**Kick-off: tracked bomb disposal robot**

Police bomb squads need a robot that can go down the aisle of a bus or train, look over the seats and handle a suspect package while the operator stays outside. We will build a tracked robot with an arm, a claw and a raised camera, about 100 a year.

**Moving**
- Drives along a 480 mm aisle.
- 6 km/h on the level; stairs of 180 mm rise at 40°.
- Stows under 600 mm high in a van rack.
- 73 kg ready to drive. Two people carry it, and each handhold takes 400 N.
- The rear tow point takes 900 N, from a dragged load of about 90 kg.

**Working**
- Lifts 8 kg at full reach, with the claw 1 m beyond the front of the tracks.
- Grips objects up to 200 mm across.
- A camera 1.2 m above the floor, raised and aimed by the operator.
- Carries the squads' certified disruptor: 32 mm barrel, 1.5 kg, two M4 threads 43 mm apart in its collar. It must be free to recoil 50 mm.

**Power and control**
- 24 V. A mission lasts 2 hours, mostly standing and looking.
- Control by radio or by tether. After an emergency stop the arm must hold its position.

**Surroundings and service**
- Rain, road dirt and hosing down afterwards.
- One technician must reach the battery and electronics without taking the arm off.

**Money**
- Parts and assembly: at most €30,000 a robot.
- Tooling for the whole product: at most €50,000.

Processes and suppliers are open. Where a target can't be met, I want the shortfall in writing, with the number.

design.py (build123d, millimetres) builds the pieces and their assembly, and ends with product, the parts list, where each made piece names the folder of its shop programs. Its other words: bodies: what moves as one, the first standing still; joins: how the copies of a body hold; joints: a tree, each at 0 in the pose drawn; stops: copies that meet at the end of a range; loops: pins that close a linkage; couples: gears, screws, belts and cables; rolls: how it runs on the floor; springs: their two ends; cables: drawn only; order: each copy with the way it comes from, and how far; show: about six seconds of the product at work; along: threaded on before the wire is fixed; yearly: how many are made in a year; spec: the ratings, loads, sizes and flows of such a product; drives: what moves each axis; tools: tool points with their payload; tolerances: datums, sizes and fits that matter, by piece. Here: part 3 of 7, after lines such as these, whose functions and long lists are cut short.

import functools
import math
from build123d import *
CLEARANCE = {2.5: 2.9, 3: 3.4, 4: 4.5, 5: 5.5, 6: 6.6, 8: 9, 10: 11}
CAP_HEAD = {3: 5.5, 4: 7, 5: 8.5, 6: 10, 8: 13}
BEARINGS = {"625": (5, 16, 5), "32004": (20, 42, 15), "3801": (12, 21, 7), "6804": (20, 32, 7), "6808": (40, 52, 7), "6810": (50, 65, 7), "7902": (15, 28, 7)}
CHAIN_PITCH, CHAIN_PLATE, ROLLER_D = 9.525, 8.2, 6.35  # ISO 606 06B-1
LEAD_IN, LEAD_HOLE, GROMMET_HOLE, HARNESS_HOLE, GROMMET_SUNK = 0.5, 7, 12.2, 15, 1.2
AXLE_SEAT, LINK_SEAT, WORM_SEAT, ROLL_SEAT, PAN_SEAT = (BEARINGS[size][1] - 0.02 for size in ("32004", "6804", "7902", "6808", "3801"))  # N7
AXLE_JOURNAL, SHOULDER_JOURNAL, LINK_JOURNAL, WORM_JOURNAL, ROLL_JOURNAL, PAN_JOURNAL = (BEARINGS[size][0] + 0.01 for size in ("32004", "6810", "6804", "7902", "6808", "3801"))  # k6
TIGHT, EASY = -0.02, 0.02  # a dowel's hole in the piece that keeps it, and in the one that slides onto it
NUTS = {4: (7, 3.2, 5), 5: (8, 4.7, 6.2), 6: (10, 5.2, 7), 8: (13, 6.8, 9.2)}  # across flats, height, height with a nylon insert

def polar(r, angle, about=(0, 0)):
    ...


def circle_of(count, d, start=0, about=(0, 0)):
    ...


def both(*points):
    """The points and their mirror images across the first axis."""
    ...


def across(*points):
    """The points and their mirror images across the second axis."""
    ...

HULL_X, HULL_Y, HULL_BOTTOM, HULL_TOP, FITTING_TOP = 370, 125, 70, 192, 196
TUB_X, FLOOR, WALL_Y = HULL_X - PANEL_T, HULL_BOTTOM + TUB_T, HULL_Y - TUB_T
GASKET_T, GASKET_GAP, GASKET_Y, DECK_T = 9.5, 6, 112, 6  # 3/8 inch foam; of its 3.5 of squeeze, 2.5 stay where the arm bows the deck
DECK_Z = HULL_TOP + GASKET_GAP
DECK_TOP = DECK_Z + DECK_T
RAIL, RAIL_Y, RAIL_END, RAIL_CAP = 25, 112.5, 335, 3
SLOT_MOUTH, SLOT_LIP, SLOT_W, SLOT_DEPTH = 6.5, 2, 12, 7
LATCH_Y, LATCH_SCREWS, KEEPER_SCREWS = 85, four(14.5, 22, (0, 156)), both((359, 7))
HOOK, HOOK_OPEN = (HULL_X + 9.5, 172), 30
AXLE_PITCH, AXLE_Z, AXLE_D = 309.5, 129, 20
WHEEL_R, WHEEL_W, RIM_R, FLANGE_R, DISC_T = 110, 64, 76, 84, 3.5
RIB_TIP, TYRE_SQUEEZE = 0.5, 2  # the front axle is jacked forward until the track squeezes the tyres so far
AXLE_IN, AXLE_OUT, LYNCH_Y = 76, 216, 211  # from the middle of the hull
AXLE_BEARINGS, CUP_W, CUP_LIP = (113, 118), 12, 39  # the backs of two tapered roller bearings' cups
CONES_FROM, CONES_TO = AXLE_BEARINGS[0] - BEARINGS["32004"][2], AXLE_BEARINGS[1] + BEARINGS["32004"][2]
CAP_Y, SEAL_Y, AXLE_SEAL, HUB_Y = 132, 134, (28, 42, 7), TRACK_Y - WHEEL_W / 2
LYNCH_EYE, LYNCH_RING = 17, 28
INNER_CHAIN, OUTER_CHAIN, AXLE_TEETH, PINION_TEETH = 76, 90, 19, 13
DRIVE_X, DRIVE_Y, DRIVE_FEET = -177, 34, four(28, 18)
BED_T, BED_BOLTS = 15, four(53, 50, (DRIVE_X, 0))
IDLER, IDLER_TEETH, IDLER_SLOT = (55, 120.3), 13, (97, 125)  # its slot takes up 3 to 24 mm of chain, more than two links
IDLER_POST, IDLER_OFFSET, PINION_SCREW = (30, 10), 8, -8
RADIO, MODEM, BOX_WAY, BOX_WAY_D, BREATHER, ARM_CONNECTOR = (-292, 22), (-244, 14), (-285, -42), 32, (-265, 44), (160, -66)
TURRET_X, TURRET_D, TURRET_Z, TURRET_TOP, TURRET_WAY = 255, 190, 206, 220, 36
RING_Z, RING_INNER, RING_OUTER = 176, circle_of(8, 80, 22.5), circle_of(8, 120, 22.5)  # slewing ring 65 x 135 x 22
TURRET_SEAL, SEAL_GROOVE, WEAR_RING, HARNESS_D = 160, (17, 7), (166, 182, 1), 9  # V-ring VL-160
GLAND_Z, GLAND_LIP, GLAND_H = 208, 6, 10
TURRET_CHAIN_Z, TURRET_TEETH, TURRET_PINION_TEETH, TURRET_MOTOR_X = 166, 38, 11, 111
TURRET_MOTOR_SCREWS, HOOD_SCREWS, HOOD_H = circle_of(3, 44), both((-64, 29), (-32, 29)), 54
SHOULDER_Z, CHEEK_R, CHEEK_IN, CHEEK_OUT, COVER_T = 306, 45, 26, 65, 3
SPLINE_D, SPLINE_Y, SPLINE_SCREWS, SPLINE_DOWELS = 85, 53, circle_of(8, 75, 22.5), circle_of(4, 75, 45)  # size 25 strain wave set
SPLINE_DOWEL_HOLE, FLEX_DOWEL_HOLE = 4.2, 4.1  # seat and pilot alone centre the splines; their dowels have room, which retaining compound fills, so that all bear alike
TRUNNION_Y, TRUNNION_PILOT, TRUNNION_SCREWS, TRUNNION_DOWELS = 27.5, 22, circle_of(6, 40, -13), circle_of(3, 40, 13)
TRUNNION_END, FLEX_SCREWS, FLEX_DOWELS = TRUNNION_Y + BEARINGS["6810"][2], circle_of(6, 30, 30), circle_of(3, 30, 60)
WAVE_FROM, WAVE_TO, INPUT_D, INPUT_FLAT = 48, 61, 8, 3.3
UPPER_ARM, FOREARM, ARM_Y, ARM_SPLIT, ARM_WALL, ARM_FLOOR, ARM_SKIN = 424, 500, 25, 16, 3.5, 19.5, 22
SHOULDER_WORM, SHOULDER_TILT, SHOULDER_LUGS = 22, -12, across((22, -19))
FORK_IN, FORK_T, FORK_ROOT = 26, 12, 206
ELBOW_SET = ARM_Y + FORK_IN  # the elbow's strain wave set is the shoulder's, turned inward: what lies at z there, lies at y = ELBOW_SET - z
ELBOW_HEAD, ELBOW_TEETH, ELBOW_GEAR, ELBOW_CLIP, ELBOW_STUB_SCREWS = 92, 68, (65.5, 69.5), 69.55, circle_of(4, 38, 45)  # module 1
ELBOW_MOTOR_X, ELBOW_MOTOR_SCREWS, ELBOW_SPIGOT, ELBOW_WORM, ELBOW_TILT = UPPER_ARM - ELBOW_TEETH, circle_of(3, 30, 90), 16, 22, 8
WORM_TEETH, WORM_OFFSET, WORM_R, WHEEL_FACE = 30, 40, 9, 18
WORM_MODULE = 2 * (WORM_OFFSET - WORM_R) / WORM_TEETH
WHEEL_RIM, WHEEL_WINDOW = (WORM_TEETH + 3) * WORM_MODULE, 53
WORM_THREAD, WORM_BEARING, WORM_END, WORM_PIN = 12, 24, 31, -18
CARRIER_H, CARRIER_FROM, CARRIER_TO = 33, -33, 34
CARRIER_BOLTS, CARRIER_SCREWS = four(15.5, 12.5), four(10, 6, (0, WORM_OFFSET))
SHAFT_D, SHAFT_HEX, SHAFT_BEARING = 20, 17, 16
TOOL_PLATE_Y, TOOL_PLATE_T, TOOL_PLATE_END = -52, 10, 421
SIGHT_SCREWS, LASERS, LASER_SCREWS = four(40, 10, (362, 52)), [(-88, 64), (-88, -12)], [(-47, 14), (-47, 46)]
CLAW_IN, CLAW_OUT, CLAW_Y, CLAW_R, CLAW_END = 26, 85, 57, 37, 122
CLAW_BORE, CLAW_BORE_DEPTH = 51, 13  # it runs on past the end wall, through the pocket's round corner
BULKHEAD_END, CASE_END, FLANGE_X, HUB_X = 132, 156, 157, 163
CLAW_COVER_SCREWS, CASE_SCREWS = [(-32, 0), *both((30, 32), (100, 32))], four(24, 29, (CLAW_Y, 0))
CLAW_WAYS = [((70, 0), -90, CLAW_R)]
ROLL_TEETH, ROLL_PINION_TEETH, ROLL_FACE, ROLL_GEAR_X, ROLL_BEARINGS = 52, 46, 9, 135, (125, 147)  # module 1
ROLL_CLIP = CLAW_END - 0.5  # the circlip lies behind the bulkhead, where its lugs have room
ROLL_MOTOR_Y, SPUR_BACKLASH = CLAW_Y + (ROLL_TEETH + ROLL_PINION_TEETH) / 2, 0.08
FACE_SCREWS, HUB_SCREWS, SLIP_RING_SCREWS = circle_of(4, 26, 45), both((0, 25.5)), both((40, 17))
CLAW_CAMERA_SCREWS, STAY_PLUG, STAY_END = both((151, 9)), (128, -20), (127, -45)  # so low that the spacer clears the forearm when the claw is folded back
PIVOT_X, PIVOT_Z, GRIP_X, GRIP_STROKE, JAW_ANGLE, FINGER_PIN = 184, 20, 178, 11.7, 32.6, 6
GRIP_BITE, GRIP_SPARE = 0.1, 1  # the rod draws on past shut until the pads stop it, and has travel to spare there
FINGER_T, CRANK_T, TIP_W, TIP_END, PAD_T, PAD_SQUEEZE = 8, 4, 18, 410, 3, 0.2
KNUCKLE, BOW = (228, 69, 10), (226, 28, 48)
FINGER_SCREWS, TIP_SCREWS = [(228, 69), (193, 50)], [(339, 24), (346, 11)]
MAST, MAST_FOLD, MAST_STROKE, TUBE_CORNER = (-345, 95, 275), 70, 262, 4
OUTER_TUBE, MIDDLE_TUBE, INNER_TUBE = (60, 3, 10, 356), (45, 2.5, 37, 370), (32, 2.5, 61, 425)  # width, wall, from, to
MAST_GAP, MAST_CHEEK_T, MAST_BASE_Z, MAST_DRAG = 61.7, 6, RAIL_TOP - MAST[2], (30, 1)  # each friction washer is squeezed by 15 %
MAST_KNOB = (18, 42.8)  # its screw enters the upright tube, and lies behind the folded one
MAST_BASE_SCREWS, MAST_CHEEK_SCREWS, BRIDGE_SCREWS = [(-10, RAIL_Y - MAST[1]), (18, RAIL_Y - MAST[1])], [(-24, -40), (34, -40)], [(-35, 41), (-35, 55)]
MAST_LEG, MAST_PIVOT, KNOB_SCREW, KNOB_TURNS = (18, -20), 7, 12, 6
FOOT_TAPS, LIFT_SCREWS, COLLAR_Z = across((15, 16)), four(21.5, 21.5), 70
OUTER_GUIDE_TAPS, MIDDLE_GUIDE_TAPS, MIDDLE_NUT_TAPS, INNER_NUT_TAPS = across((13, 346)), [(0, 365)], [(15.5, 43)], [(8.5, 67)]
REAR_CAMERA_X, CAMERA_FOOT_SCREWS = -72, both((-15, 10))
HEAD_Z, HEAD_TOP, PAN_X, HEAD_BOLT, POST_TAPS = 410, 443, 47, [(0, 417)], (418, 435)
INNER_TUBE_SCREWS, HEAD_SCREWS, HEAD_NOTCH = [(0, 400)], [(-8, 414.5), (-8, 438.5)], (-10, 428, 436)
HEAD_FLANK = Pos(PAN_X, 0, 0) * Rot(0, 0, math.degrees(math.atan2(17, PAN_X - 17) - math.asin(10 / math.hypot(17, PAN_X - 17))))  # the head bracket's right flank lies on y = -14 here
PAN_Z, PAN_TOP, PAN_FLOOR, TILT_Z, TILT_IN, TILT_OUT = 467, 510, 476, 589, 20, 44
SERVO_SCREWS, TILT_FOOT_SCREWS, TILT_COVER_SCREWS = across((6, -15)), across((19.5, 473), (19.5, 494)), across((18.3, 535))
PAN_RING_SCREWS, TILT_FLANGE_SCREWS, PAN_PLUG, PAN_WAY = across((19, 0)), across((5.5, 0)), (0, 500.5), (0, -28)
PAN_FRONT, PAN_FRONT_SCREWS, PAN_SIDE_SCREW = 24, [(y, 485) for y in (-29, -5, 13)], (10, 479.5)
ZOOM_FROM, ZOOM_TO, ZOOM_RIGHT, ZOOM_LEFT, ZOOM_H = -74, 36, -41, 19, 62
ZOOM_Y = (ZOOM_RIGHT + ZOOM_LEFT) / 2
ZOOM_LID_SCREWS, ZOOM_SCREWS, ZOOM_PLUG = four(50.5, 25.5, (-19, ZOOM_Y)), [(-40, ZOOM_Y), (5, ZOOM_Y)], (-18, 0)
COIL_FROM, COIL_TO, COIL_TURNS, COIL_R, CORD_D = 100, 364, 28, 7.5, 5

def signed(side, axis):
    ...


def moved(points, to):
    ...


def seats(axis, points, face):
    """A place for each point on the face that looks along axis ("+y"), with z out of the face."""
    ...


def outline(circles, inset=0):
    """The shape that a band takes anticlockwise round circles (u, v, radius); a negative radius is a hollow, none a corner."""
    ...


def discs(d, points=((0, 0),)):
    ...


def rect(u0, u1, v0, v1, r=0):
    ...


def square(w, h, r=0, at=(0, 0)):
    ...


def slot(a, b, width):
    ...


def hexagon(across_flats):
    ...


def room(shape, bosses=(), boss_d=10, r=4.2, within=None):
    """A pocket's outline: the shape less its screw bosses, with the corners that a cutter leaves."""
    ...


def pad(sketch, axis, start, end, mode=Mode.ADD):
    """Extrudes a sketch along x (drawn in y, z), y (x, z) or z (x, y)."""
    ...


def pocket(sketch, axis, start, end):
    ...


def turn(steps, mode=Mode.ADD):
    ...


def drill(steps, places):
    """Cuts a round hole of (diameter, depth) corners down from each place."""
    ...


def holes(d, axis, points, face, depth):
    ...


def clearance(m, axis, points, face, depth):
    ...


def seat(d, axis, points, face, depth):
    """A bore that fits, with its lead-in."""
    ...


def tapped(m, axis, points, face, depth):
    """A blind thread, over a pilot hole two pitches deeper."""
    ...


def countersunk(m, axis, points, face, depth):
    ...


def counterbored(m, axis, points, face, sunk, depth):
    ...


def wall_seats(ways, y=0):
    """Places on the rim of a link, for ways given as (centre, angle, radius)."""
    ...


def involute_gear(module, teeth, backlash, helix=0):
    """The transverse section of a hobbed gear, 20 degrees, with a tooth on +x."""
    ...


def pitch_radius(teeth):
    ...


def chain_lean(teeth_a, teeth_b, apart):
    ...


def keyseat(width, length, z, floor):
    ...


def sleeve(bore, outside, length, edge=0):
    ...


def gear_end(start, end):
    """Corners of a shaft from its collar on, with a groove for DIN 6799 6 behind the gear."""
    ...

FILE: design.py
def make_laser_bracket():
    top, low = LASERS
    with BuildPart() as bracket:
        pad(outline([(*low, 12), (-45, 6, 5), (-45, 54, 5), (*top, 12), (-98, 26, -24)]), "x", TOOL_PLATE_END, TOOL_PLATE_END + 8)
        holes(12, "-x", LASERS, TOOL_PLATE_END, 8)  # M12 x 1
        clearance(4, "-x", LASER_SCREWS, TOOL_PLATE_END, 8)
    return bracket.part


# ================================================================ claw
def claw_outline():
    return outline([(0, 0, CLAW_R), (CLAW_END, -CLAW_R), (CLAW_END, CLAW_R)])


def make_claw_housing():
    inner, wall, hub = CLAW_R - 3, CLAW_END - 10, CLAW_IN + FORK_T
    with BuildPart() as housing:
        pad(claw_outline(), "y", CLAW_IN, CLAW_OUT)
        pocket(room(outline([(0, 0, inner), (wall, -inner), (wall, inner)]), CLAW_COVER_SCREWS, 8, 7.2), "y", CLAW_IN + 5, CLAW_OUT)
        pad(discs(32), "y", CLAW_IN + 5, hub)
        pocket(hexagon(SHAFT_HEX + 0.05), "y", CLAW_IN, hub)
        holes(CLAW_BORE, "+x", [(CLAW_Y, 0)], CLAW_END, CLAW_BORE_DEPTH)
        tapped(5, "+x", CASE_SCREWS, CLAW_END, 10)
        tapped(3, "+y", CLAW_COVER_SCREWS, CLAW_OUT, 9)
        holes(3, "-y", SLIP_RING_SCREWS, CLAW_IN, 5)
        drill([(12, 0), (12, 3)], wall_seats(CLAW_WAYS, CLAW_Y - 12))
    return housing.part


def make_claw_cover():
    with BuildPart() as cover:
        pad(claw_outline(), "y", CLAW_OUT, CLAW_OUT + COVER_T)
        countersunk(3, "+y", CLAW_COVER_SCREWS, CLAW_OUT + COVER_T, COVER_T)
        holes(12, "+y", [(18, 0)], CLAW_OUT + COVER_T, COVER_T)
    return cover.part


def roll_case_outline():
    low, far = CLAW_R - 2, ROLL_MOTOR_Y + 20
    return outline([(CLAW_IN + 2, -low, 2), (CLAW_OUT, -low, 2), (far, -18, 8), (far, 18, 8), (CLAW_OUT, low, 2), (CLAW_IN + 2, low, 2)])


def make_roll_bulkhead():
    roll, motor, thick = [(CLAW_Y, 0)], (ROLL_MOTOR_Y, 0), BULKHEAD_END - CLAW_END
    with BuildPart() as bulkhead:
        pad(roll_case_outline(), "x", CLAW_END, BULKHEAD_END)
        pad(outline([(CLAW_IN, STAY_END[1] - 5), (CLAW_IN + 14, STAY_END[1] - 3, 2), (CLAW_IN + 24, -CLAW_R - 6, -6), (CLAW_IN + 24, 6 - CLAW_R), (CLAW_IN, 6 - CLAW_R)]), "x", CLAW_END, BULKHEAD_END)
        holes(48, "+x", roll, BULKHEAD_END, thick)
        seat(ROLL_SEAT, "+x", roll, BULKHEAD_END, BEARINGS["6808"][2])
        holes(16.1, "+x", [motor], BULKHEAD_END, thick)
        countersunk(3, "+x", moved(FACE_SCREWS, motor), BULKHEAD_END, thick)
        clearance(5, "+x", CASE_SCREWS, BULKHEAD_END, thick)
        tapped(5, "-y", [STAY_END], CLAW_IN, 10)
    return bulkhead.part


def make_roll_gear_case():
    roll, front = [(CLAW_Y, 0)], ROLL_BEARINGS[1]
    with BuildPart() as case:
        pad(roll_case_outline(), "x", BULKHEAD_END, CASE_END)
        holes(ROLL_TEETH + 4, "-x", roll, BULKHEAD_END, front - BULKHEAD_END)
        holes(ROLL_PINION_TEETH + 4, "-x", [(ROLL_MOTOR_Y, 0)], BULKHEAD_END, front - BULKHEAD_END)
        holes(46, "+x", roll, CASE_END, CASE_END - front)
        seat(ROLL_SEAT, "-x", roll, front, BEARINGS["6808"][2])
        counterbored(5, "+x", CASE_SCREWS, CASE_END, 8, CASE_END - BULKHEAD_END)
        tapped(3, "+y", CLAW_CAMERA_SCREWS, ROLL_MOTOR_Y + 28, 9)
    return case.part


def make_roll_spindle():
    bore, clip, shoulder = ROLL_JOURNAL, ROLL_CLIP, ROLL_BEARINGS[1] + BEARINGS["6808"][2]
    with BuildPart() as spindle:
        turn([(32.4, clip - 4.5), (bore - 1, clip - 4.5), (bore, clip - 4), (bore, clip - 1.85), (37.5, clip - 1.85), (37.5, clip), (bore, clip), (bore, shoulder), (43.5, shoulder), (43.5, FLANGE_X), (63, FLANGE_X),
              (63, HUB_X - 0.5), (62, HUB_X), (14.5, HUB_X), (14.5, FLANGE_X), (32.4, FLANGE_X)])  # groove for DIN 471 40
        keyseat(4, 12, ROLL_GEAR_X + ROLL_FACE / 2, 18)
        countersunk(3, "+z", FACE_SCREWS, HUB_X, HUB_X - FLANGE_X)
        holes(6, "+z", HUB_SCREWS, HUB_X, HUB_X - FLANGE_X)
    return spindle.part


def make_roll_spacer():
    return sleeve(40.1, 43.5, ROLL_BEARINGS[0] - ROLL_CLIP)


def make_roll_gear():
    with BuildPart() as gear:
        pad(involute_gear(1, ROLL_TEETH, SPUR_BACKLASH), "z", ROLL_GEAR_X, ROLL_GEAR_X + ROLL_FACE)
        pad(discs(43.5), "z", BULKHEAD_END, ROLL_BEARINGS[1])
        seat(40.08, "+z", [(0, 0)], ROLL_BEARINGS[1], ROLL_BEARINGS[1] - BULKHEAD_END)
        pocket(rect(0, 22.2, -2, 2), "z", BULKHEAD_END, ROLL_BEARINGS[1])
    return gear.part


def make_roll_pinion():
    with BuildPart() as pinion:
        pad(involute_gear(1, ROLL_PINION_TEETH, SPUR_BACKLASH), "z", ROLL_GEAR_X, ROLL_GEAR_X + ROLL_FACE)
        pad(discs(14), "z", BULKHEAD_END + 1, ROLL_BEARINGS[1] - 1)
        holes(8, "+z", [(0, 0)], ROLL_BEARINGS[1], ROLL_BEARINGS[1] - BULKHEAD_END)
        pocket(rect(0, 5.1, -1.5, 1.5), "z", BULKHEAD_END, ROLL_BEARINGS[1])
    return pinion.part


def make_claw_hub():
    """From here on y is measured from the roll axis."""
    gap, base = FINGER_T / 2 + CRANK_T + 0.6, HUB_X + 6  # room for three rolled plates and their coats
    with BuildPart() as hub:
        pad(outline([(HUB_X, -33), (base, -33), (PIVOT_X, -PIVOT_Z, 9), (PIVOT_X, PIVOT_Z, 9), (base, 33), (HUB_X, 33)]), "y", -14, 14)
        pocket(rect(-gap, gap, -40, 40), "x", base, PIVOT_X + 10)
        holes(14.5, "+x", [(0, 0)], base, 6)
        countersunk(6, "+x", HUB_SCREWS, base, 6)
        holes(FINGER_PIN, "+y", both((PIVOT_X, PIVOT_Z)), 14, 28)
        holes(7, "+y", [(GRIP_X, 0)], 14, 28)  # the grip pin goes in here
    return hub.part


def make_finger_pin():
    d, grip = FINGER_PIN - 0.04, 28.2
    with BuildPart() as pin:
        turn([(0, 2), (9, 2), (10, 1.5), (10, 0), (d, 0), (d, -grip), (4, -grip), (4, -grip - 0.8), (d, -grip - 0.8), (d, -grip - 2), (d - 1, -grip - 2.5), (0, -grip - 2.5)])  # groove for DIN 6799 4
    return pin.part


def make_finger():
    pivot, half = (PIVOT_X, PIVOT_Z), FINGER_T / 2
    with BuildPart() as finger:
        pad(outline([(*pivot, 8), (243, 8, -39), (350, 10, 6), (339, 25, 7), (275, 5, 60), KNUCKLE, BOW]), "y", -half, half)
        pocket(outline([(244, 61, 3), (283, 4, -41), (327, 25.5, 3), (283, 4, 47)]), "y", -half, half)
        pocket(slot((208, 47), (226, 54), 6), "y", -half, half)
        holes(FINGER_PIN, "+y", [pivot], half, FINGER_T)
        clearance(4, "+y", FINGER_SCREWS + TIP_SCREWS, half, FINGER_T)
        holes(3.5, "+y", [(253, 67), (277, 60), (300, 53), (321, 38), (274, 43), (296, 33), (317, 24)], half, FINGER_T)
    return finger.part


def finger_side():
    pivot = (PIVOT_X, PIVOT_Z)
    with BuildPart() as side:
        pad(outline([(*pivot, 8), (231, 26, -32), KNUCKLE, BOW]), "y", 0, CRANK_T)
        for a, b in (((201, 58), (217, 66)), ((187, 32), (188.5, 40))):
            pocket(slot(a, b, 5), "y", 0, CRANK_T)
    return side.part


GRIP_WAY = Vector(GRIP_X - PIVOT_X, 0, -PIVOT_Z).normalized()  # the crank's slot points away from its pivot


def make_finger_crank():
    with BuildPart() as crank:
        add(finger_side())
        pad(outline([(GRIP_X, 0, 7.5), (PIVOT_X, PIVOT_Z, 7.9)]), "y", 0, CRANK_T)
        holes(FINGER_PIN, "+y", [(PIVOT_X, PIVOT_Z)], CRANK_T, CRANK_T)
        pocket(slot(*[(GRIP_X + k * GRIP_WAY.X, k * GRIP_WAY.Z) for k in (-1.5, 0.7)], FINGER_PIN + 0.1), "y", 0, CRANK_T)
        clearance(4, "+y", FINGER_SCREWS, CRANK_T, CRANK_T)
    return crank.part


def make_finger_strap():
    with BuildPart() as strap:
        add(finger_side())
        holes(FINGER_PIN, "+y", [(PIVOT_X, PIVOT_Z)], CRANK_T, CRANK_T)
        holes(4, "+y", FINGER_SCREWS, CRANK_T, CRANK_T)
    return strap.part


def make_finger_tip():
    face, half, gap = PAD_T - PAD_SQUEEZE, TIP_W / 2, FINGER_T / 2 + 0.2
    with BuildPart() as tip:
        pad(outline([(331, face), (TIP_END, face), (TIP_END - 2, 10, 2), (392, 82, -70), (337, 28, 6)]), "y", -half, half)
        pocket(slot((320, 0), (358, 0), 2 * gap), "z", 0, 40)
        clearance(4, "+y", TIP_SCREWS, half, half)
        holes(4, "-y", TIP_SCREWS, -half, half)
    return tip.part


def make_finger_pad():
    with BuildPart() as lining:
        pad(rect(363, TIP_END, -TIP_W / 2, TIP_W / 2, 1), "z", -PAD_SQUEEZE, PAD_T - PAD_SQUEEZE)
    return lining.part


def make_wrist_stay():
    with BuildPart() as stay:
        pad(outline([(0, 0, 16), (30, -18, 12), (104, -43, -12), (*STAY_END, 8), (STAY_END[0] - 1, -20, 9), (48, 22, -30)]), "y", -FORK_IN - 4, -FORK_IN)
        pocket(slot((48, -19), (110, -20), 9), "y", -FORK_IN - 4, -FORK_IN)
        clearance(8, "+y", [(0, 0)], -FORK_IN, 4)
        clearance(5, "+y", [STAY_END], -FORK_IN, 4)
        holes(3, "+y", [STAY_PLUG], -FORK_IN, 4)
    return stay.part


def make_stay_spacer():
    return sleeve(5.5, 10, FORK_IN + CLAW_IN, 0.5)


# ================================================================ mast, about its folding pivot
def tube_faces(width, axes="y"):
    """The outer faces of a square tube, as (direction, position)."""
    return [(signed(s, axis), s * width / 2) for axis in axes for s in (-1, 1)]


def make_mast_base():
    half, top = MAST_GAP / 2, MAST_BASE_Z + 12
    stop = (34 * math.cos(math.radians(MAST_FOLD)) - OUTER_TUBE[0] / 2) / math.sin(math.radians(MAST_FOLD))  # the folded mast lies on this edge
    with BuildPart() as base:
        pad(outline([(-32, MAST_BASE_Z), (44, MAST_BASE_Z), (44, stop), (34, stop), (34 - 7.2, top + 7.2, -7.2), (-32, top)]), "y", -half, half)
        counterbored(5, "+z", MAST_BASE_SCREWS, top, 6, 12)
        holes(6, "+z", [MAST_LEG], top, 12)
        for axis, face in tube_faces(MAST_GAP):
            tapped(5, axis, MAST_CHEEK_SCREWS, face, 12)
    return base.part


def make_mast_leg():  # bears the base's inner edge, beside the rail
    return sleeve(CLEARANCE[6], 18, RAIL, 0.5)


def make_mast_cheek():
    with BuildPart() as plate:
        pad(outline([(-29, MAST_BASE_Z + 3, 3), (41, MAST_BASE_Z + 3, 3), (38, -26, 6), (14, 50, 12), (-38, 59, 3), (-38, 30, 3)]), "y", 0, MAST_CHEEK_T)
        holes(8.1, "+y", [(0, 0)], MAST_CHEEK_T, MAST_CHEEK_T)
        holes(8, "+y", [MAST_KNOB], MAST_CHEEK_T, MAST_CHEEK_T)
        clearance(5, "+y", BRIDGE_SCREWS, MAST_CHEEK_T, MAST_CHEEK_T)
        countersunk(5, "+y", MAST_CHEEK_SCREWS, MAST_CHEEK_T, MAST_CHEEK_T)  # flush on the track's side
    return plate.part


def make_friction_washer():  # keeps the unlocked mast from toppling
    return sleeve(8.5, *MAST_DRAG)


def make_mast_bridge():
    with BuildPart() as bridge:
        pad(rect(-40, -OUTER_TUBE[0] / 2, 33, 63), "y", -MAST_GAP / 2, MAST_GAP / 2)
        for axis, face in tube_faces(MAST_GAP):
            tapped(5, axis, BRIDGE_SCREWS, face, 12)
    return bridge.part


def plug_of(tube, play=0.2):
    inside = tube[0] - 2 * tube[1] - play
    return square(inside, inside, 3)


def make_mast_foot():
    width, _, start, _ = OUTER_TUBE
    with BuildPart() as foot:
        pad(square(width, width, TUBE_CORNER), "z", -13, start)
        pad(plug_of(OUTER_TUBE), "z", start, start + 12)
        holes(33, "+z", [(0, 0)], start + 12, 35)
        tapped(3, "+z", LIFT_SCREWS, start + 12, 9)
        for axis, face in tube_faces(width):
            holes(6, axis, [(0, 0)], face, 14)
            tapped(4, axis, FOOT_TAPS, face * 53.8 / width, 9)
    return foot.part


def square_tube(tube):
    width, wall, start, end = tube
    pad(square(width, width, TUBE_CORNER), "z", start, end)
    pocket(square(width - 2 * wall, width - 2 * wall, TUBE_CORNER - wall), "z", start, end)


def make_outer_mast_tube():
    width, wall = OUTER_TUBE[:2]
    with BuildPart() as tube:
        square_tube(OUTER_TUBE)
        for axis, face in tube_faces(width):
            countersunk(4, axis, FOOT_TAPS, face, wall)
        for axis, face in tube_faces(width, "xy"):
            holes(3, axis, OUTER_GUIDE_TAPS, face, wall)
        holes(8.1, "-y", [MAST_KNOB], -width / 2, wall)  # the knob's screw goes through this and locks the mast upright
    return tube.part


def make_middle_mast_tube():
    width, wall = MIDDLE_TUBE[:2]
    with BuildPart() as tube:
        square_tube(MIDDLE_TUBE)
        for axis, face in tube_faces(width):
            countersunk(3, axis, MIDDLE_NUT_TAPS, face, wall)
        for axis, face in tube_faces(width, "xy"):
            holes(3, axis, MIDDLE_GUIDE_TAPS, face, wall)
    return tube.part


def make_inner_mast_tube():
    width, wall = INNER_TUBE[:2]
    with BuildPart() as tube:
        square_tube(INNER_TUBE)
        for axis, face in tube_faces(width):
            countersunk(3, axis, INNER_NUT_TAPS, face, wall)
            clearance(4, axis, HEAD_BOLT, face, wall)
        for axis, face in tube_faces(width, "xy"):
            holes(3, axis, INNER_TUBE_SCREWS, face, wall)
    return tube.part


def mast_guide(tube, runner, places):
    """The bush in the mouth of a tube, in which the next one slides; the tips of screws pin it."""
    width, _, _, end = tube
    with BuildPart() as guide:
        pad(square(width, width, TUBE_CORNER), "z", end, end + 5)
        pad(plug_of(tube), "z", end - 17, end)
        pocket(square(runner[0] + 0.3, runner[0] + 0.3, TUBE_CORNER), "z", end - 17, end + 5)
        for axis, face in tube_faces(width, "xy"):
            holes(3.1, axis, places, face, (width - runner[0]) / 2)
    return guide.part


def make_outer_mast_guide():
    return mast_guide(OUTER_TUBE, MIDDLE_TUBE, OUTER_GUIDE_TAPS)


def make_middle_mast_guide():
    return mast_guide(MIDDLE_TUBE, INNER_TUBE, MIDDLE_GUIDE_TAPS)


def mast_slider(tube, host):
    """Lies between a tube's lower end and the flange of its nut, and slides in the host."""
    start = tube[2]
    pad(plug_of(host, 0.3), "z", start - 8, start)
    pocket(plug_of(tube, 0), "z", start - 8, start)

def make_middle_mast_slider():
    with BuildPart() as slider:
        mast_slider(MIDDLE_TUBE, OUTER_TUBE)
        pocket(rect(MAST_KNOB[0] - 5, MAST_KNOB[0] + 5, -35, -22.4, 1.5), "z", 0, MIDDLE_TUBE[2])  # passes the knob's screw
    return slider.part


def make_inner_mast_slider():
    with BuildPart() as slider:
        mast_slider(INNER_TUBE, MIDDLE_TUBE)
    return slider.part


def make_mast_collar():
    """Carries the rear camera behind the mast and the coiled cord before it."""
    width = OUTER_TUBE[0]
    with BuildPart() as collar:
        pad(outline([(30, -30, 8), (PAN_X, 0, 9), (30, 30, 8), (-30, 30, 8), (REAR_CAMERA_X - 22, 12, 6), (REAR_CAMERA_X - 22, -12, 6), (-30, -30, 8)]), "z", COLLAR_Z, COLLAR_Z + 8)
        pocket(square(width + 0.4, width + 0.4, TUBE_CORNER), "z", COLLAR_Z, COLLAR_Z + 8)
        holes(CORD_D + 0.1, "+z", [(PAN_X, 0)], COLLAR_Z + 8, 8)
        clearance(3, "+z", moved(CAMERA_FOOT_SCREWS, (REAR_CAMERA_X, 0)), COLLAR_Z + 8, 8)
        holes(4, "-y", across((18, COLLAR_Z + 4)), -38, 8)
    return collar.part


def make_head_bracket():
    width, _, _, end = INNER_TUBE
    with BuildPart() as bracket:
        pad(outline([(-17, -17, 4), (17, -17, 4), (PAN_X, 0, 14), (17, 17, 4), (-17, 17, 4)]), "z", HEAD_Z, HEAD_TOP)
        pocket(square(width + 0.2, width + 0.2, TUBE_CORNER), "z", HEAD_Z, end)
        seat(12, "-z", [(PAN_X, 0)], HEAD_Z, HEAD_TOP - HEAD_Z)
        clearance(4, "+y", HEAD_BOLT, 21, 42)
        holes(4, "+x", [(0, z) for z in POST_TAPS], PAN_X + 14, 14)
        drill([(4, 0), (4, 7.2), (3.3, 7.2), (3.3, 8.6)], [HEAD_FLANK * place for place in seats("-y", HEAD_SCREWS, -14)])
        pocket(rect(-21, *HEAD_NOTCH), "y", -21, 21)
    return bracket.part


def make_pan_post():
    """From here on x is measured from the pan axis."""
    top = PAN_FLOOR - 1
    with BuildPart() as post:
        turn([(7, HEAD_Z - 25), (16, HEAD_Z - 25), (18, HEAD_Z - 22), (18, HEAD_Z), (11.97, HEAD_Z), (11.97, PAN_Z - 1), (PAN_JOURNAL, PAN_Z), (PAN_JOURNAL, top - LEAD_IN), (11, top), (0, top), (0, HEAD_TOP + 8), (7, HEAD_TOP + 8)])
        pocket(rect(-1.6, 1.6, -7, 7), "z", top - 5, top)
        holes(4.5, "+x", [(0, HEAD_TOP + 4)], 6, 6)  # for the slip ring's leads
    return post.part


def make_pan_housing():
    with BuildPart() as housing:
        pad(outline([(-22, PAN_Z + 2, 2), (22, PAN_Z + 2, 2), (8, PAN_TOP - 16, 16), (-8, PAN_TOP - 16, 16)]), "y", -48, TILT_IN)
        pocket(rect(-16, 16, PAN_FLOOR, PAN_TOP - 5, 7.2), "y", -45, TILT_IN)
        holes(17, "-z", [(0, 0)], PAN_Z, PAN_FLOOR - PAN_Z)
        seat(PAN_SEAT, "-z", [(0, 0)], PAN_Z, BEARINGS["3801"][2])
        countersunk(3, "-z", SERVO_SCREWS, PAN_Z, PAN_FLOOR - PAN_Z)
        tapped(3, "-z", PAN_RING_SCREWS, PAN_Z, 8)
        tapped(3, "+y", TILT_FOOT_SCREWS, TILT_IN, 11)
        holes(LEAD_HOLE, "-z", [PAN_WAY], PAN_Z, PAN_FLOOR - PAN_Z)
        holes(8, "-y", [PAN_PLUG], -48, 3)
        holes(3, "+x", PAN_FRONT_SCREWS, PAN_FRONT, 9)
        holes(3, "-y", [PAN_SIDE_SCREW], -48, 3)
    return housing.part


def tilt_outline():
    return outline([(-22, PAN_Z + 2, 2), (22, PAN_Z + 2, 2), (20, PAN_TOP - 8, 4), (0, TILT_Z, 19), (-20, PAN_TOP - 8, 4)])


def make_tilt_arm():
    with BuildPart() as arm:
        pad(tilt_outline(), "y", TILT_IN, TILT_OUT)
        pocket(outline([(-6, PAN_FLOOR + 7, 6), (6, PAN_FLOOR + 7, 6), (0, TILT_Z, 16)]), "y", TILT_IN + 3, TILT_OUT)
        drill([(20.6, 0), (20.6, 2), (18.4, 2), (18.4, 3)], seats("+y", [(0, TILT_Z)], TILT_IN + 3))  # for an O-ring 18 x 1.5
        holes(12, "+y", [(0, PAN_FLOOR + 18)], TILT_IN + 3, 3)
        countersunk(3, "-y", moved(SERVO_SCREWS, (0, TILT_Z)), TILT_IN, 3)
        clearance(3, "+y", TILT_FOOT_SCREWS, TILT_OUT, TILT_OUT - TILT_IN)
        tapped(3, "+y", TILT_COVER_SCREWS, TILT_OUT, 9)
    return arm.part


def make_tilt_cover():
    with BuildPart() as cover:
        pad(tilt_outline(), "y", TILT_OUT, TILT_OUT + 2)
        clearance(3, "+y", TILT_FOOT_SCREWS + TILT_COVER_SCREWS, TILT_OUT + 2, 2)
    return cover.part


def make_zoom_housing():
    """About the tilt axis; open below."""
    top, low = ZOOM_H / 2, COVER_T - ZOOM_H / 2
    with BuildPart() as housing:
        pad(rect(ZOOM_FROM, ZOOM_TO, ZOOM_RIGHT, ZOOM_LEFT, 3), "z", low, top)
        pocket(room(rect(ZOOM_FROM + 3, ZOOM_TO - 3, ZOOM_RIGHT + 3, ZOOM_LEFT - 3), ZOOM_LID_SCREWS, 8, 7.2), "z", low, top - 3)
        tapped(3, "-z", ZOOM_LID_SCREWS, low, 9)
        holes(40, "+x", [(ZOOM_Y, 0)], ZOOM_TO, 8)
        clearance(3, "+y", TILT_FLANGE_SCREWS, ZOOM_LEFT, 3)
        holes(8, "-y", [ZOOM_PLUG], ZOOM_RIGHT, 3)
    return housing.part


def make_zoom_lid():
    with BuildPart() as lid:
        pad(rect(ZOOM_FROM, ZOOM_TO, ZOOM_RIGHT, ZOOM_LEFT, 3), "z", -ZOOM_H / 2, COVER_T - ZOOM_H / 2)
        countersunk(3, "-z", ZOOM_LID_SCREWS, -ZOOM_H / 2, COVER_T)
        clearance(3, "-z", ZOOM_SCREWS, -ZOOM_H / 2, COVER_T)
    return lid.part


def make_lens_hood():
    with BuildPart() as hood:
        turn([(36, -3), (39.2, -3), (39.9, -2.5), (39.9, 0), (55, 0), (55, 16), (53, 17), (48, 17), (46.2, 8), (46.2, 4), (36, 4)])
    return hood.part


# ================================================================ standard parts
def socket_screw(m, length, head, top):
    with BuildPart() as screw:
        turn([(0, -length), (0.76 * m, -length), (m, 0.12 * m - length), *head, (0, top)])
        pocket(hexagon(0.62 * m), "z", top - 0.35 * m, top)
    return screw.part


def cap_screw(m, length):
    d = CAP_HEAD[m]
    return socket_screw(m, length, [(m, 0), (d, 0), (d, 0.9 * m), (0.9 * d, m)], m)


def button_screw(m, length):
    d = 1.9 * m if m < 6 else 1.75 * m
    return socket_screw(m, length, [(m, 0), (d, 0), (d, 0.08 * m), (0.9 * d, 0.22 * m), (0.8 * m, 0.55 * m)], 0.55 * m)


def flanged_screw(m, length):
    d = 2.3 * m
    return socket_screw(m, length, [(m, 0), (d, 0), (d, 0.17 * m), (1.6 * m, 0.2 * m), (0.8 * m, 0.55 * m)], 0.55 * m)


def countersunk_screw(m, length):
    return socket_screw(m, length, [(m, -0.62 * m), (2.24 * m, 0)], 0)


def set_screw(m, length):
    return socket_screw(m, length, [(m, 0)], 0)


def hexagon_bolt(m, length):
    with BuildPart() as bolt:
        pad(hexagon(10), "z", 0, 4)
        pad(discs(m), "z", -length, 0)
    return bolt.part


def shoulder_screw(m, d, shoulder, thread):
    head, high = {8: (13, 2.5), 10: (16, 7)}[d]
    return socket_screw(m, shoulder + thread, [(m, -shoulder), (d, -shoulder), (d, 0), (head, 0), (head, high - 0.5), (head - 1, high)], high)


def hexagon_nut(m, locking):
    flats, high, with_insert = NUTS[m]
    with BuildPart() as nut:
        pad(hexagon(flats), "z", 0, high)
        if locking:
            turn([(0, high), (0.94 * flats, high), (0.8 * flats, with_insert), (0, with_insert)])
        holes(m, "-z", [(0, 0)], 0, with_insert)
    return nut.part


def wing_nut():
    with BuildPart() as nut:
        turn([(5, 0), (10, 0), (8, 6.5), (5, 6.5)])
        for s in (-1, 1):
            pad(outline([(s * 3.8, 3), (s * 3.8, 6.5), (s * 8.5, 13), (s * 12.5, 11.5)][::-s]), "y", -1, 1)
    return nut.part


def slot_nut():
    with BuildPart() as nut:
        pad(square(16, SLOT_W - 0.6), "z", -2.8, 0)
        pad(square(16, SLOT_MOUTH - 0.4), "z", 0, 1.6)
        holes(5, "+z", [(0, 0)], 1.6, 4.4)
    return nut.part


def hexagon_spacer(length, m=3):
    with BuildPart() as spacer:
        pad(hexagon(CAP_HEAD[m]), "z", 0, length)
        pad(discs(m), "z", -6, 0)
        holes(m, "+z", [(0, 0)], length, 2 * m + 1)
    return spacer.part


def dowel(d, length):
    with BuildPart() as pin:
        turn([(0, 0), (0.8 * d, 0), (d, 0.1 * d), (d, length - 0.1 * d), (0.8 * d, length), (0, length)])
    return pin.part


def disc(d, high):
    with BuildPart() as piece:
        pad(discs(d), "z", 0, high)
    return piece.part


def parallel_key(width, length, floor):
    with BuildPart() as key:
        pad(slot((0, (width - length) / 2), (0, (length - width) / 2), width), "x", floor, floor + width)
    return key.part


def open_ring(groove, outside, thick, mouth):
    with BuildPart() as clip:
        add(sleeve(groove, outside, thick))
        pocket(rect(0, outside, -mouth / 2, mouth / 2), "z", 0, thick)
    return clip.part


def circlip():
    """DIN 471 40, with its lugs."""
    with BuildPart() as clip:
        add(open_ring(37.5, 46, 1.75, 3))
        pad(discs(6, both(polar(21.75, 12))), "z", 0, 1.75)
    return clip.part


def inner_ring(name):
    bore, outside, wide = BEARINGS[name]
    return sleeve(bore, bore + 0.32 * (outside - bore), wide)


def outer_ring(name):
    bore, outside, wide = BEARINGS[name]
    return sleeve(bore + 0.32 * (outside - bore) + 0.5, outside, wide, 0.3)


def round_part(steps):
    with BuildPart() as piece:
        turn(steps)
    return piece.part


def taper_cup():
    """Of a 32004; its back lies on z = 0."""
    outside = BEARINGS["32004"][1]
    return round_part([(32.5, 0), (outside - 0.6, 0), (outside, 0.3), (outside, CUP_W), (38.5, CUP_W)])


def taper_cone():
    """With its rollers and cage."""
    bore, _, wide = BEARINGS["32004"]
    return round_part([(bore, 0), (26, 0), (26, 0.5), (32.25, 0.5), (38, CUP_W), (38, wide - 1.5), (31, wide - 1.5), (31, wide), (bore, wide)])


def o_ring(d, cord):
    with BuildPart() as ring:
        Torus(d / 2, cord / 2)
    return ring.part


def shaft_seal():
    land, outside, wide = AXLE_SEAL
    return round_part([(land + 2, 0), (outside + 0.2, 0), (outside + 0.2, wide), (land + 0.2, wide), (land - 0.6, wide - 2), (land + 2, wide - 3)])


def v_ring():
    back, d, bore = TURRET_Z + SEAL_GROOVE[1], TURRET_SEAL, TURRET_SEAL - 3.5  # it is stretched onto its seat
    return round_part([(bore, back), (bore, back - 5.5), (d + 13, back - 8.8), (d + 14, back - 7.8), (d + 5, back - 4.5), (d + 12, back - 4.5), (d + 12, back)])


def rail_cap():
    with BuildPart() as end_cap:
        pad(square(RAIL, RAIL, 1), "x", RAIL_END, RAIL_END + RAIL_CAP)
        clearance(4, "+x", [(0, 0)], RAIL_END + RAIL_CAP, RAIL_CAP)
    return end_cap.part


def grommet():
    return round_part([(8, 1.5), (14, 1.5), (16, 0), (12.6, 0), (12.6, -4), (12, -4.5), (8, -4.5)])


def harness_grommet():
    d = HARNESS_HOLE
    return round_part([(HARNESS_D, 1.5), (d + 2, 1.5), (d + 4, 0), (d + 0.4, 0), (d + 0.4, -4), (d - 0.2, -4.5), (HARNESS_D, -4.5)])


def turret_gland():
    """Its thin lip lets the harness pass at a slant."""
    d = TURRET_WAY + 2.5
    return round_part([(22, 0), (d, 0), (d, GLAND_H), (18, GLAND_H), (HARNESS_D, GLAND_LIP + 0.3), (HARNESS_D, GLAND_LIP - 0.3)])


def cable_gland():
    with BuildPart() as gland:
        turn([(0, -5), (12, -5), (12, 16), (9, 20), (0, 20)])
        for start, end in ((0, 3), (7, 16)):
            pad(hexagon(14), "z", start, end)
        holes(5, "+z", [(0, 0)], 20, 25)
    return gland.part


def lead_grommet():
    return round_part([(3, 1.5), (9, 1.5), (10, 0), (LEAD_HOLE + 0.4, 0), (LEAD_HOLE + 0.4, -3.5), (LEAD_HOLE, -4), (3, -4)])


def deck_grommet():
    return round_part([(27, 1.5), (36, 1.5), (38, 0), (BOX_WAY_D + 0.8, 0), (BOX_WAY_D + 0.8, -5.5), (BOX_WAY_D, -DECK_T), (27, -DECK_T)])


def panel_fitting(thread, length, *head):
    """Screws into a panel whose face is z = 0; head is its outline above it."""
    return round_part([(0, -length), (thread, -length), (thread, 0), *head, (0, head[-1][1])])


def eye_bolt():
    with BuildPart() as eye:
        turn([(0, -11), (8, -11), (8, 0), (16, 0), (15, 3), (8, 6), (0, 6)])
        with Locations((0, 0, 16)):
            Torus(12, 3, rotation=(0, 90, 0))
    return eye.part


def star_knob(length):
    with BuildPart() as knob:
        turn([(0, -length), (8, -length), (8, 0), (16, 0), (16, 10), (0, 10)])
        pad(outline([c for k in range(5) for c in ((*polar(14, 72 * k), 4), (*polar(17, 72 * k + 36), -5))]), "z", 10, 19)
    return knob.part


def lynch_pin():
    with BuildPart() as pin:
        pad(discs(3.9), "y", -14, 14.1)
        pad(square(4, 6), "y", 14.1, 20)
        holes(2.2, "+x", [(LYNCH_EYE, 0)], 2, 4)
    return pin.part


def draw_latch():
    with BuildPart() as latch:
        pad(outline([(HULL_X + 3, 135), (HULL_X + 13, 96), (HULL_X + 16, 96), (HULL_X + 13, 176, 4), (HULL_X + 3, 180)]), "y", -9, 9)
        pocket(rect(-6.2, 6.2, HOOK[1] - 6, 190), "x", HULL_X + 3, HULL_X + 20)
        holes(4.1, "+y", [HOOK], 9, 18)
        pad(rect(-20, 20, 128, 184, 2), "x", HULL_X, HULL_X + 3)
        clearance(4, "+x", LATCH_SCREWS, HULL_X + 3, 3)
    return latch.part


def latch_hook():
    with BuildPart() as hook:
        pad(outline([(HULL_X + 8, HOOK[1]), (HULL_X + 11, HOOK[1]), (HULL_X + 9, DECK_TOP + 4, 2), (HULL_X + 2, DECK_TOP + 6), (HULL_X + 2, DECK_TOP + 3), (HULL_X + 8, DECK_TOP + 3)]), "y", -6, 6)
        pad(discs(4, [HOOK]), "y", -9, 9)
    return hook.part


def latch_keeper():
    with BuildPart() as keeper:
        pad(rect(HULL_X - 18, HULL_X + 7, -13, 13, 2), "z", DECK_TOP, DECK_TOP + 3)
        clearance(4, "+z", KEEPER_SCREWS, DECK_TOP + 3, 3)
    return keeper.part


# ================================================================ bought units
def tyre(lugs=0):
    half, bead, shoulder = WHEEL_W / 2, WHEEL_W / 2 - DISC_T, 2 * FLANGE_R + 0.6
    tread = 2 * (WHEEL_R - RIB_TIP + TYRE_SQUEEZE)
    side = [(2 * RIM_R - 4, bead), (shoulder, bead), (shoulder, half - 1), (shoulder + 6, half), (tread - 22, half), (tread - 20, half - 1), (tread - 9, half - 2), (tread - 2, half - 6), (tread, half - 11), (tread, 3), (tread - 6, 2)]
    with BuildPart() as rubber:
        turn(side + [(d, -z) for d, z in reversed(side)])
        for s in (-1, 1) if lugs else ():
            with BuildSketch() as gaps:
                with PolarLocations(WHEEL_R, lugs, 90 * (1 + s) / lugs):
                    Rectangle(14, 24)
            pocket(gaps.sketch, "z", s * 6, s * half)
    return rubber.part


def sprocket(teeth, rows, start, end):
    """Toothed rows on a drum that the chain's plates lie on."""
    r = pitch_radius(teeth)
    with BuildSketch() as row:
        Circle(r + 2.2)
        with PolarLocations(r + 0.5, teeth):
            Circle(3.7, mode=Mode.SUBTRACT)
    with BuildPart() as wheel:
        pad(discs(2 * r - CHAIN_PLATE - 0.06), "z", start, end)
        for z in rows:
            pad(row.sketch, "z", z - 2.65, z + 2.65)
    return wheel.part


def axle_sprocket():
    with BuildPart() as wheel:
        add(sprocket(AXLE_TEETH, (INNER_CHAIN, OUTER_CHAIN), INNER_CHAIN - 6, OUTER_CHAIN + 6))
        pad(discs(26.5), "z", OUTER_CHAIN + 6, CONES_FROM)
        drill([(26, 0), (26, 6), (AXLE_D, 6), (AXLE_D, 31)], seats("-z", [(0, 0)], AXLE_IN - 6))
        pocket(rect(0, 12.8, -3, 3), "z", AXLE_IN, CONES_FROM)
    return wheel.part


def chain_pinion(teeth):
    """Its row is on z = 0 and its motor below."""
    with BuildPart() as wheel:
        add(sprocket(teeth, [0], -11, 6))
        holes(14, "+z", [(0, 0)], 6, 17)
        pocket(rect(0, 9.3, -2.5, 2.5), "z", -11, 6)
    return wheel.part


def drive_pinion():
    """A set screw holds it on its key, as the axle chain passes close before its face."""
    with BuildPart() as wheel:
        add(chain_pinion(PINION_TEETH))
        holes(4, "+x", [(0, PINION_SCREW)], 16, 7)
    return wheel.part


def idler_sprocket():
    with BuildPart() as wheel:
        add(sprocket(IDLER_TEETH, [0], -6, 6))
        drill([(18, 0), (18, 2.1), (12.1, 2.1), (12.1, 12)], seats("-z", [(0, 0)], -6))
    return wheel.part


def idler_stud():
    end = IDLER_OFFSET + 21
    return round_part([(0, -6), (17, -6), (17, -4), (12, -4), (12, 6.1), (17, 6.1), (17, IDLER_OFFSET), (8, IDLER_OFFSET), (8, end), (0, end)])


def turret_sprocket():
    with BuildPart() as wheel:
        add(sprocket(TURRET_TEETH, [TURRET_CHAIN_Z], TURRET_CHAIN_Z - 6, TURRET_CHAIN_Z + 6))
        pad(discs(94), "z", TURRET_CHAIN_Z + 6, RING_Z)
        holes(65, "+z", [(0, 0)], RING_Z, 16)
        counterbored(6, "-z", RING_INNER, TURRET_CHAIN_Z - 6, 6.5, 16)
    return wheel.part


def chain_round(band, rollers):
    """Its plates run all round; rollers are drawn on the free runs"""
    with BuildPart() as links:
        for s in (-1, 1):
            pad(outline(band, -CHAIN_PLATE / 2), "z", s * 2.9, s * 5.5)
            pocket(outline(band, CHAIN_PLATE / 2), "z", s * 2.9, s * 5.5)
        pad(discs(ROLLER_D, rollers), "z", -2.9, 2.9)
    return links.part


def free_run(start, lean, length):
    return [polar(k * CHAIN_PITCH, lean, start) for k in range(3, int(length / CHAIN_PITCH) - 2)]


def chain(teeth_a, teeth_b, apart):
    a, b, lean = pitch_radius(teeth_a), pitch_radius(teeth_b), chain_lean(teeth_a, teeth_b, apart)
    return chain_round([(0, 0, a), (apart, 0, b)], both(*free_run(polar(a, 90 + lean), lean, apart * math.cos(math.radians(lean)))))


def axle_chain():
    """From the middle axle, with y up; its bottom run lies over the idler."""
    r, small, idler = pitch_radius(AXLE_TEETH), pitch_radius(IDLER_TEETH), (IDLER[0], IDLER[1] - AXLE_Z)
    apart = math.dist(idler, (AXLE_PITCH, 0))
    lean = -math.degrees(math.asin(idler[1] / apart) + math.asin((r + small) / apart))
    rollers = free_run((0, r), 0, AXLE_PITCH) + free_run(polar(small, 90 + lean, idler), lean, math.sqrt(apart ** 2 - (r + small) ** 2))
    return chain_round([(0, 0, r), (*idler, -small), (AXLE_PITCH, 0, r)], rollers)


def keyed_output(inside):
    """A 14 mm motor shaft with its key, for a pinion whose row is on z = 0."""
    with BuildPart() as shaft:
        turn([(0, -inside), (14, -inside), (14, -12), (18, -12), (18, -11), (14, -11), (14, 5.8), (0, 5.8)])
        pad(rect(0, 9, -2.5, 2.5), "z", -10, 4)
        holes(6, "+z", [(0, 0)], 5.8, 13)
    return shaft.part


def drive_motor():
    face = DRIVE_Y + 29
    with BuildPart() as case:
        pad(square(76, 2 * (AXLE_Z - FLOOR - BED_T), 6), "z", DRIVE_Y - 24, face)
        for d, start, end in ((62, -38, -140), (56, -140, -160), (36, -160, -170)):  # motor, brake, encoder
            pad(discs(d, [(0, DRIVE_Y)]), "x", start, end)
        holes(14.1, "+z", [(0, 0)], face, 30)
        for s in (-1, 1):
            holes(6, signed(s, "y"), moved(DRIVE_FEET, (0, DRIVE_Y)), s * (AXLE_Z - FLOOR - BED_T), 14)
    return case.part


def turret_motor():
    with BuildPart() as case:
        turn([(14.1, -25), (28, -25), (28, 0), (54, 0), (54, 40), (50, 44), (0, 44), (0, 10), (14.1, 10)])
        pad(discs(36, [(0, 23)]), "x", -20, -63)
        holes(5, "-z", TURRET_MOTOR_SCREWS, 0, 12)
    return case.part


def slewing_inner():
    with BuildPart() as ring:
        turn([(65, RING_Z), (100, RING_Z), (100, DECK_Z), (65, DECK_Z)])
        clearance(6, "+z", RING_INNER, DECK_Z, DECK_Z - RING_Z)
    return ring.part


def slewing_outer():
    with BuildPart() as ring:
        turn([(100.5, RING_Z), (135, RING_Z), (135, DECK_Z), (100.5, DECK_Z)])
        holes(6, "+z", RING_OUTER, DECK_Z, DECK_Z - RING_Z)
    return ring.part


def shoulder_motor():
    axis = Rot(0, -SHOULDER_TILT, 0) * Pos(0, 1.5, SHOULDER_WORM) * Rot(0, 90, 0)
    with BuildPart() as case:
        pad(outline([(0, 0, 20), (*SHOULDER_LUGS[0], 5.5), (*SHOULDER_LUGS[1], 5.5)]), "y", -18, ARM_FLOOR)
        add(axis * round_part([(0, -12), (19, -12), (19, 24), (32, 30), (32, 36), (40, 36), (40, 118), (34, 118), (34, 134), (0, 134)]))
        pad(discs(TRUNNION_PILOT - 0.03), "y", ARM_FLOOR, ARM_FLOOR + 3)  # centres it in the trunnion's own bore
        holes(11.1, "+y", [(0, 0)], ARM_Y, 2 * ARM_Y)
        counterbored(4, "-y", SHOULDER_LUGS, -18, 8, 18 + ARM_FLOOR)
    return case.part


def shoulder_output():
    with BuildPart() as shaft:
        half = [(0, WAVE_TO - 0.2), (INPUT_D, WAVE_TO - 0.2), (INPUT_D, WAVE_FROM), (11, WAVE_FROM)]
        turn(half + [(d, -z) for d, z in reversed(half)])
        for s in (-1, 1):
            pocket(rect(INPUT_FLAT, 5, -5, 5), "z", s * WAVE_FROM, s * WAVE_TO)
            holes(4, signed(s, "z"), [(0, 0)], s * (WAVE_TO - 0.2), 10)
    return shaft.part


def circular_spline():
    with BuildPart() as ring:
        turn([(62, SPLINE_Y), (SPLINE_D, SPLINE_Y), (SPLINE_D, CHEEK_OUT), (62, CHEEK_OUT)])
        counterbored(4, "+z", SPLINE_SCREWS, CHEEK_OUT, 4.5, CHEEK_OUT - SPLINE_Y)
        holes(3, "+z", circle_of(4, 78), CHEEK_OUT, CHEEK_OUT - SPLINE_Y)
        holes(SPLINE_DOWEL_HOLE, "+z", SPLINE_DOWELS, CHEEK_OUT, CHEEK_OUT - SPLINE_Y)
    return ring.part


def flexspline():
    boss = TRUNNION_END
    with BuildPart() as cup:
        turn([(20, boss), (54, boss), (54, boss + 3.5), (61.6, boss + 3.5), (61.6, 64), (59.6, 64), (59.6, boss + 5), (20, boss + 5)])
        clearance(6, "+z", FLEX_SCREWS, boss + 5, 5)
        holes(FLEX_DOWEL_HOLE, "+z", FLEX_DOWELS, boss + 5, 5)
    return cup.part


def wave_generator():
    with BuildPart() as cam:
        turn([(INPUT_D, WAVE_FROM), (16, WAVE_FROM), (16, 54), (59.2, 54), (59.2, 63), (44, 63), (44, WAVE_TO), (INPUT_D, WAVE_TO)])
        pad(rect(INPUT_FLAT + 0.05, 5, -3, 3), "z", WAVE_FROM, WAVE_TO)
    return cam.part


def elbow_motor():
    """A worm gearmotor with brake and encoder, about its output; it bears on the upper arm's floor."""
    face, axis = ELBOW_SET - WAVE_TO + 0.5, Rot(0, -ELBOW_TILT, 0) * Pos(0, 4, ELBOW_WORM) * Rot(0, -90, 0)
    with BuildPart() as case:
        pad(discs(40), "y", face, ARM_FLOOR)
        pad(discs(ELBOW_SPIGOT - 0.03), "y", ARM_FLOOR, ARM_FLOOR + 2)
        add(axis * round_part([(0, -12), (19, -12), (19, 24), (29, 32), (29, 38), (35, 38), (35, 125), (31, 125), (31, 150), (0, 150)]))
        holes(11.1, "-y", [(0, 0)], face, 20)
        holes(4, "+y", ELBOW_MOTOR_SCREWS, ARM_FLOOR, 12)
    return case.part


def elbow_motor_shaft():
    end = ELBOW_CLIP + 2.5
    with BuildPart() as shaft:
        turn([(0, WAVE_TO - 20), (11, WAVE_TO - 20), *gear_end(WAVE_TO, end), (0, end)])
        pocket(rect(INPUT_FLAT, 6, -6, 6), "z", WAVE_TO, end)
    return shaft.part


def worm():
    """Drawn to its root, as the wheel is drawn to its tips"""
    half = [(0, WORM_END), (WORM_JOURNAL - 1, WORM_END), (WORM_JOURNAL, WORM_END - LEAD_IN), (WORM_JOURNAL, WORM_BEARING), (19, WORM_BEARING), (19, WORM_BEARING - 2), (15, WORM_BEARING - 2), (15, WORM_THREAD), (2 * WORM_R - 2.4 * WORM_MODULE, WORM_THREAD)]
    with BuildPart() as screw:
        turn(half + [(d, -z) for d, z in reversed(half)])
        seat(8, "-z", [(0, 0)], -WORM_END, 18)
        holes(3 + TIGHT, "+y", [(0, WORM_PIN)], WORM_R, 2 * WORM_R)
    return screw.part


def worm_wheel():
    """Drawn to the tips of its teeth"""
    half = [(SHAFT_D, SHAFT_BEARING - LEAD_IN), (SHAFT_D + 2 * LEAD_IN, SHAFT_BEARING), (23.5, SHAFT_BEARING), (23.5, SHAFT_BEARING - 1), (34, SHAFT_BEARING - 1), (34, WHEEL_FACE / 2), (WHEEL_RIM, WHEEL_FACE / 2)]
    with BuildPart() as wheel:
        turn(half + [(d, -z) for d, z in reversed(half)])
        Torus(WORM_OFFSET, WORM_R - WORM_MODULE, mode=Mode.SUBTRACT)
        pocket(rect(-12.8, 12.8, -3, 3), "z", -SHAFT_BEARING, SHAFT_BEARING)  # two DIN 6885 keyways
    return wheel.part


def wrist_motor():
    """A planetary gearmotor with brake and encoder, and a flange for the worm carrier; its axis is x."""
    d, length = 32, 160
    with BuildPart() as case:
        pad(square(2 * ARM_FLOOR, CARRIER_H, 3), "x", CARRIER_FROM - 7, CARRIER_FROM)
        pad(discs(27.95), "x", CARRIER_FROM, -WORM_END)
        pad(discs(d), "x", CARRIER_FROM - 7, 14 - length)
        pad(discs(d - 5), "x", 14 - length, -length)
        drill([(22, 0), (22, 1), (8.1, 1), (8.1, 20)], seats("+x", [(0, 0)], -WORM_END))
        holes(4, "+x", CARRIER_BOLTS, CARRIER_FROM, 7)
    return case.part


def wrist_motor_shaft():
    with BuildPart() as shaft:
        pad(discs(8), "z", -WORM_END - 19, WORM_PIN + 4)
        holes(3, "+y", [(0, WORM_PIN)], 4, 8)
    return shaft.part


def roll_motor():
    with BuildPart() as case:
        turn([(0, 34), (26, 34), (26, 46), (32, 46), (32, CLAW_END), (16, CLAW_END), (16, CLAW_END + 3), (8.1, CLAW_END + 3), (8.1, CLAW_END - 10), (0, CLAW_END - 10)])
        holes(3, "+z", FACE_SCREWS, CLAW_END, 8)
    return case.part


def roll_motor_shaft():
    with BuildPart() as shaft:
        pad(discs(8), "z", CLAW_END - 9, ROLL_BEARINGS[1] - 1)
        pad(rect(0, 5, -1.5, 1.5), "z", BULKHEAD_END + 2, ROLL_BEARINGS[1] - 1)
    return shaft.part


def grip_actuator():
    nut = 132
    with BuildPart() as case:
        turn([(8, 60), (32, 60), (32, FLANGE_X), (10.1, FLANGE_X), (10.1, nut + 8 + GRIP_STROKE), (16.2, nut + 8 + GRIP_STROKE), (16.2, nut - GRIP_SPARE), (0, nut - GRIP_SPARE), (0, 64), (8, 64)])
        holes(3, "+z", FACE_SCREWS, FLANGE_X, 8)
    return case.part
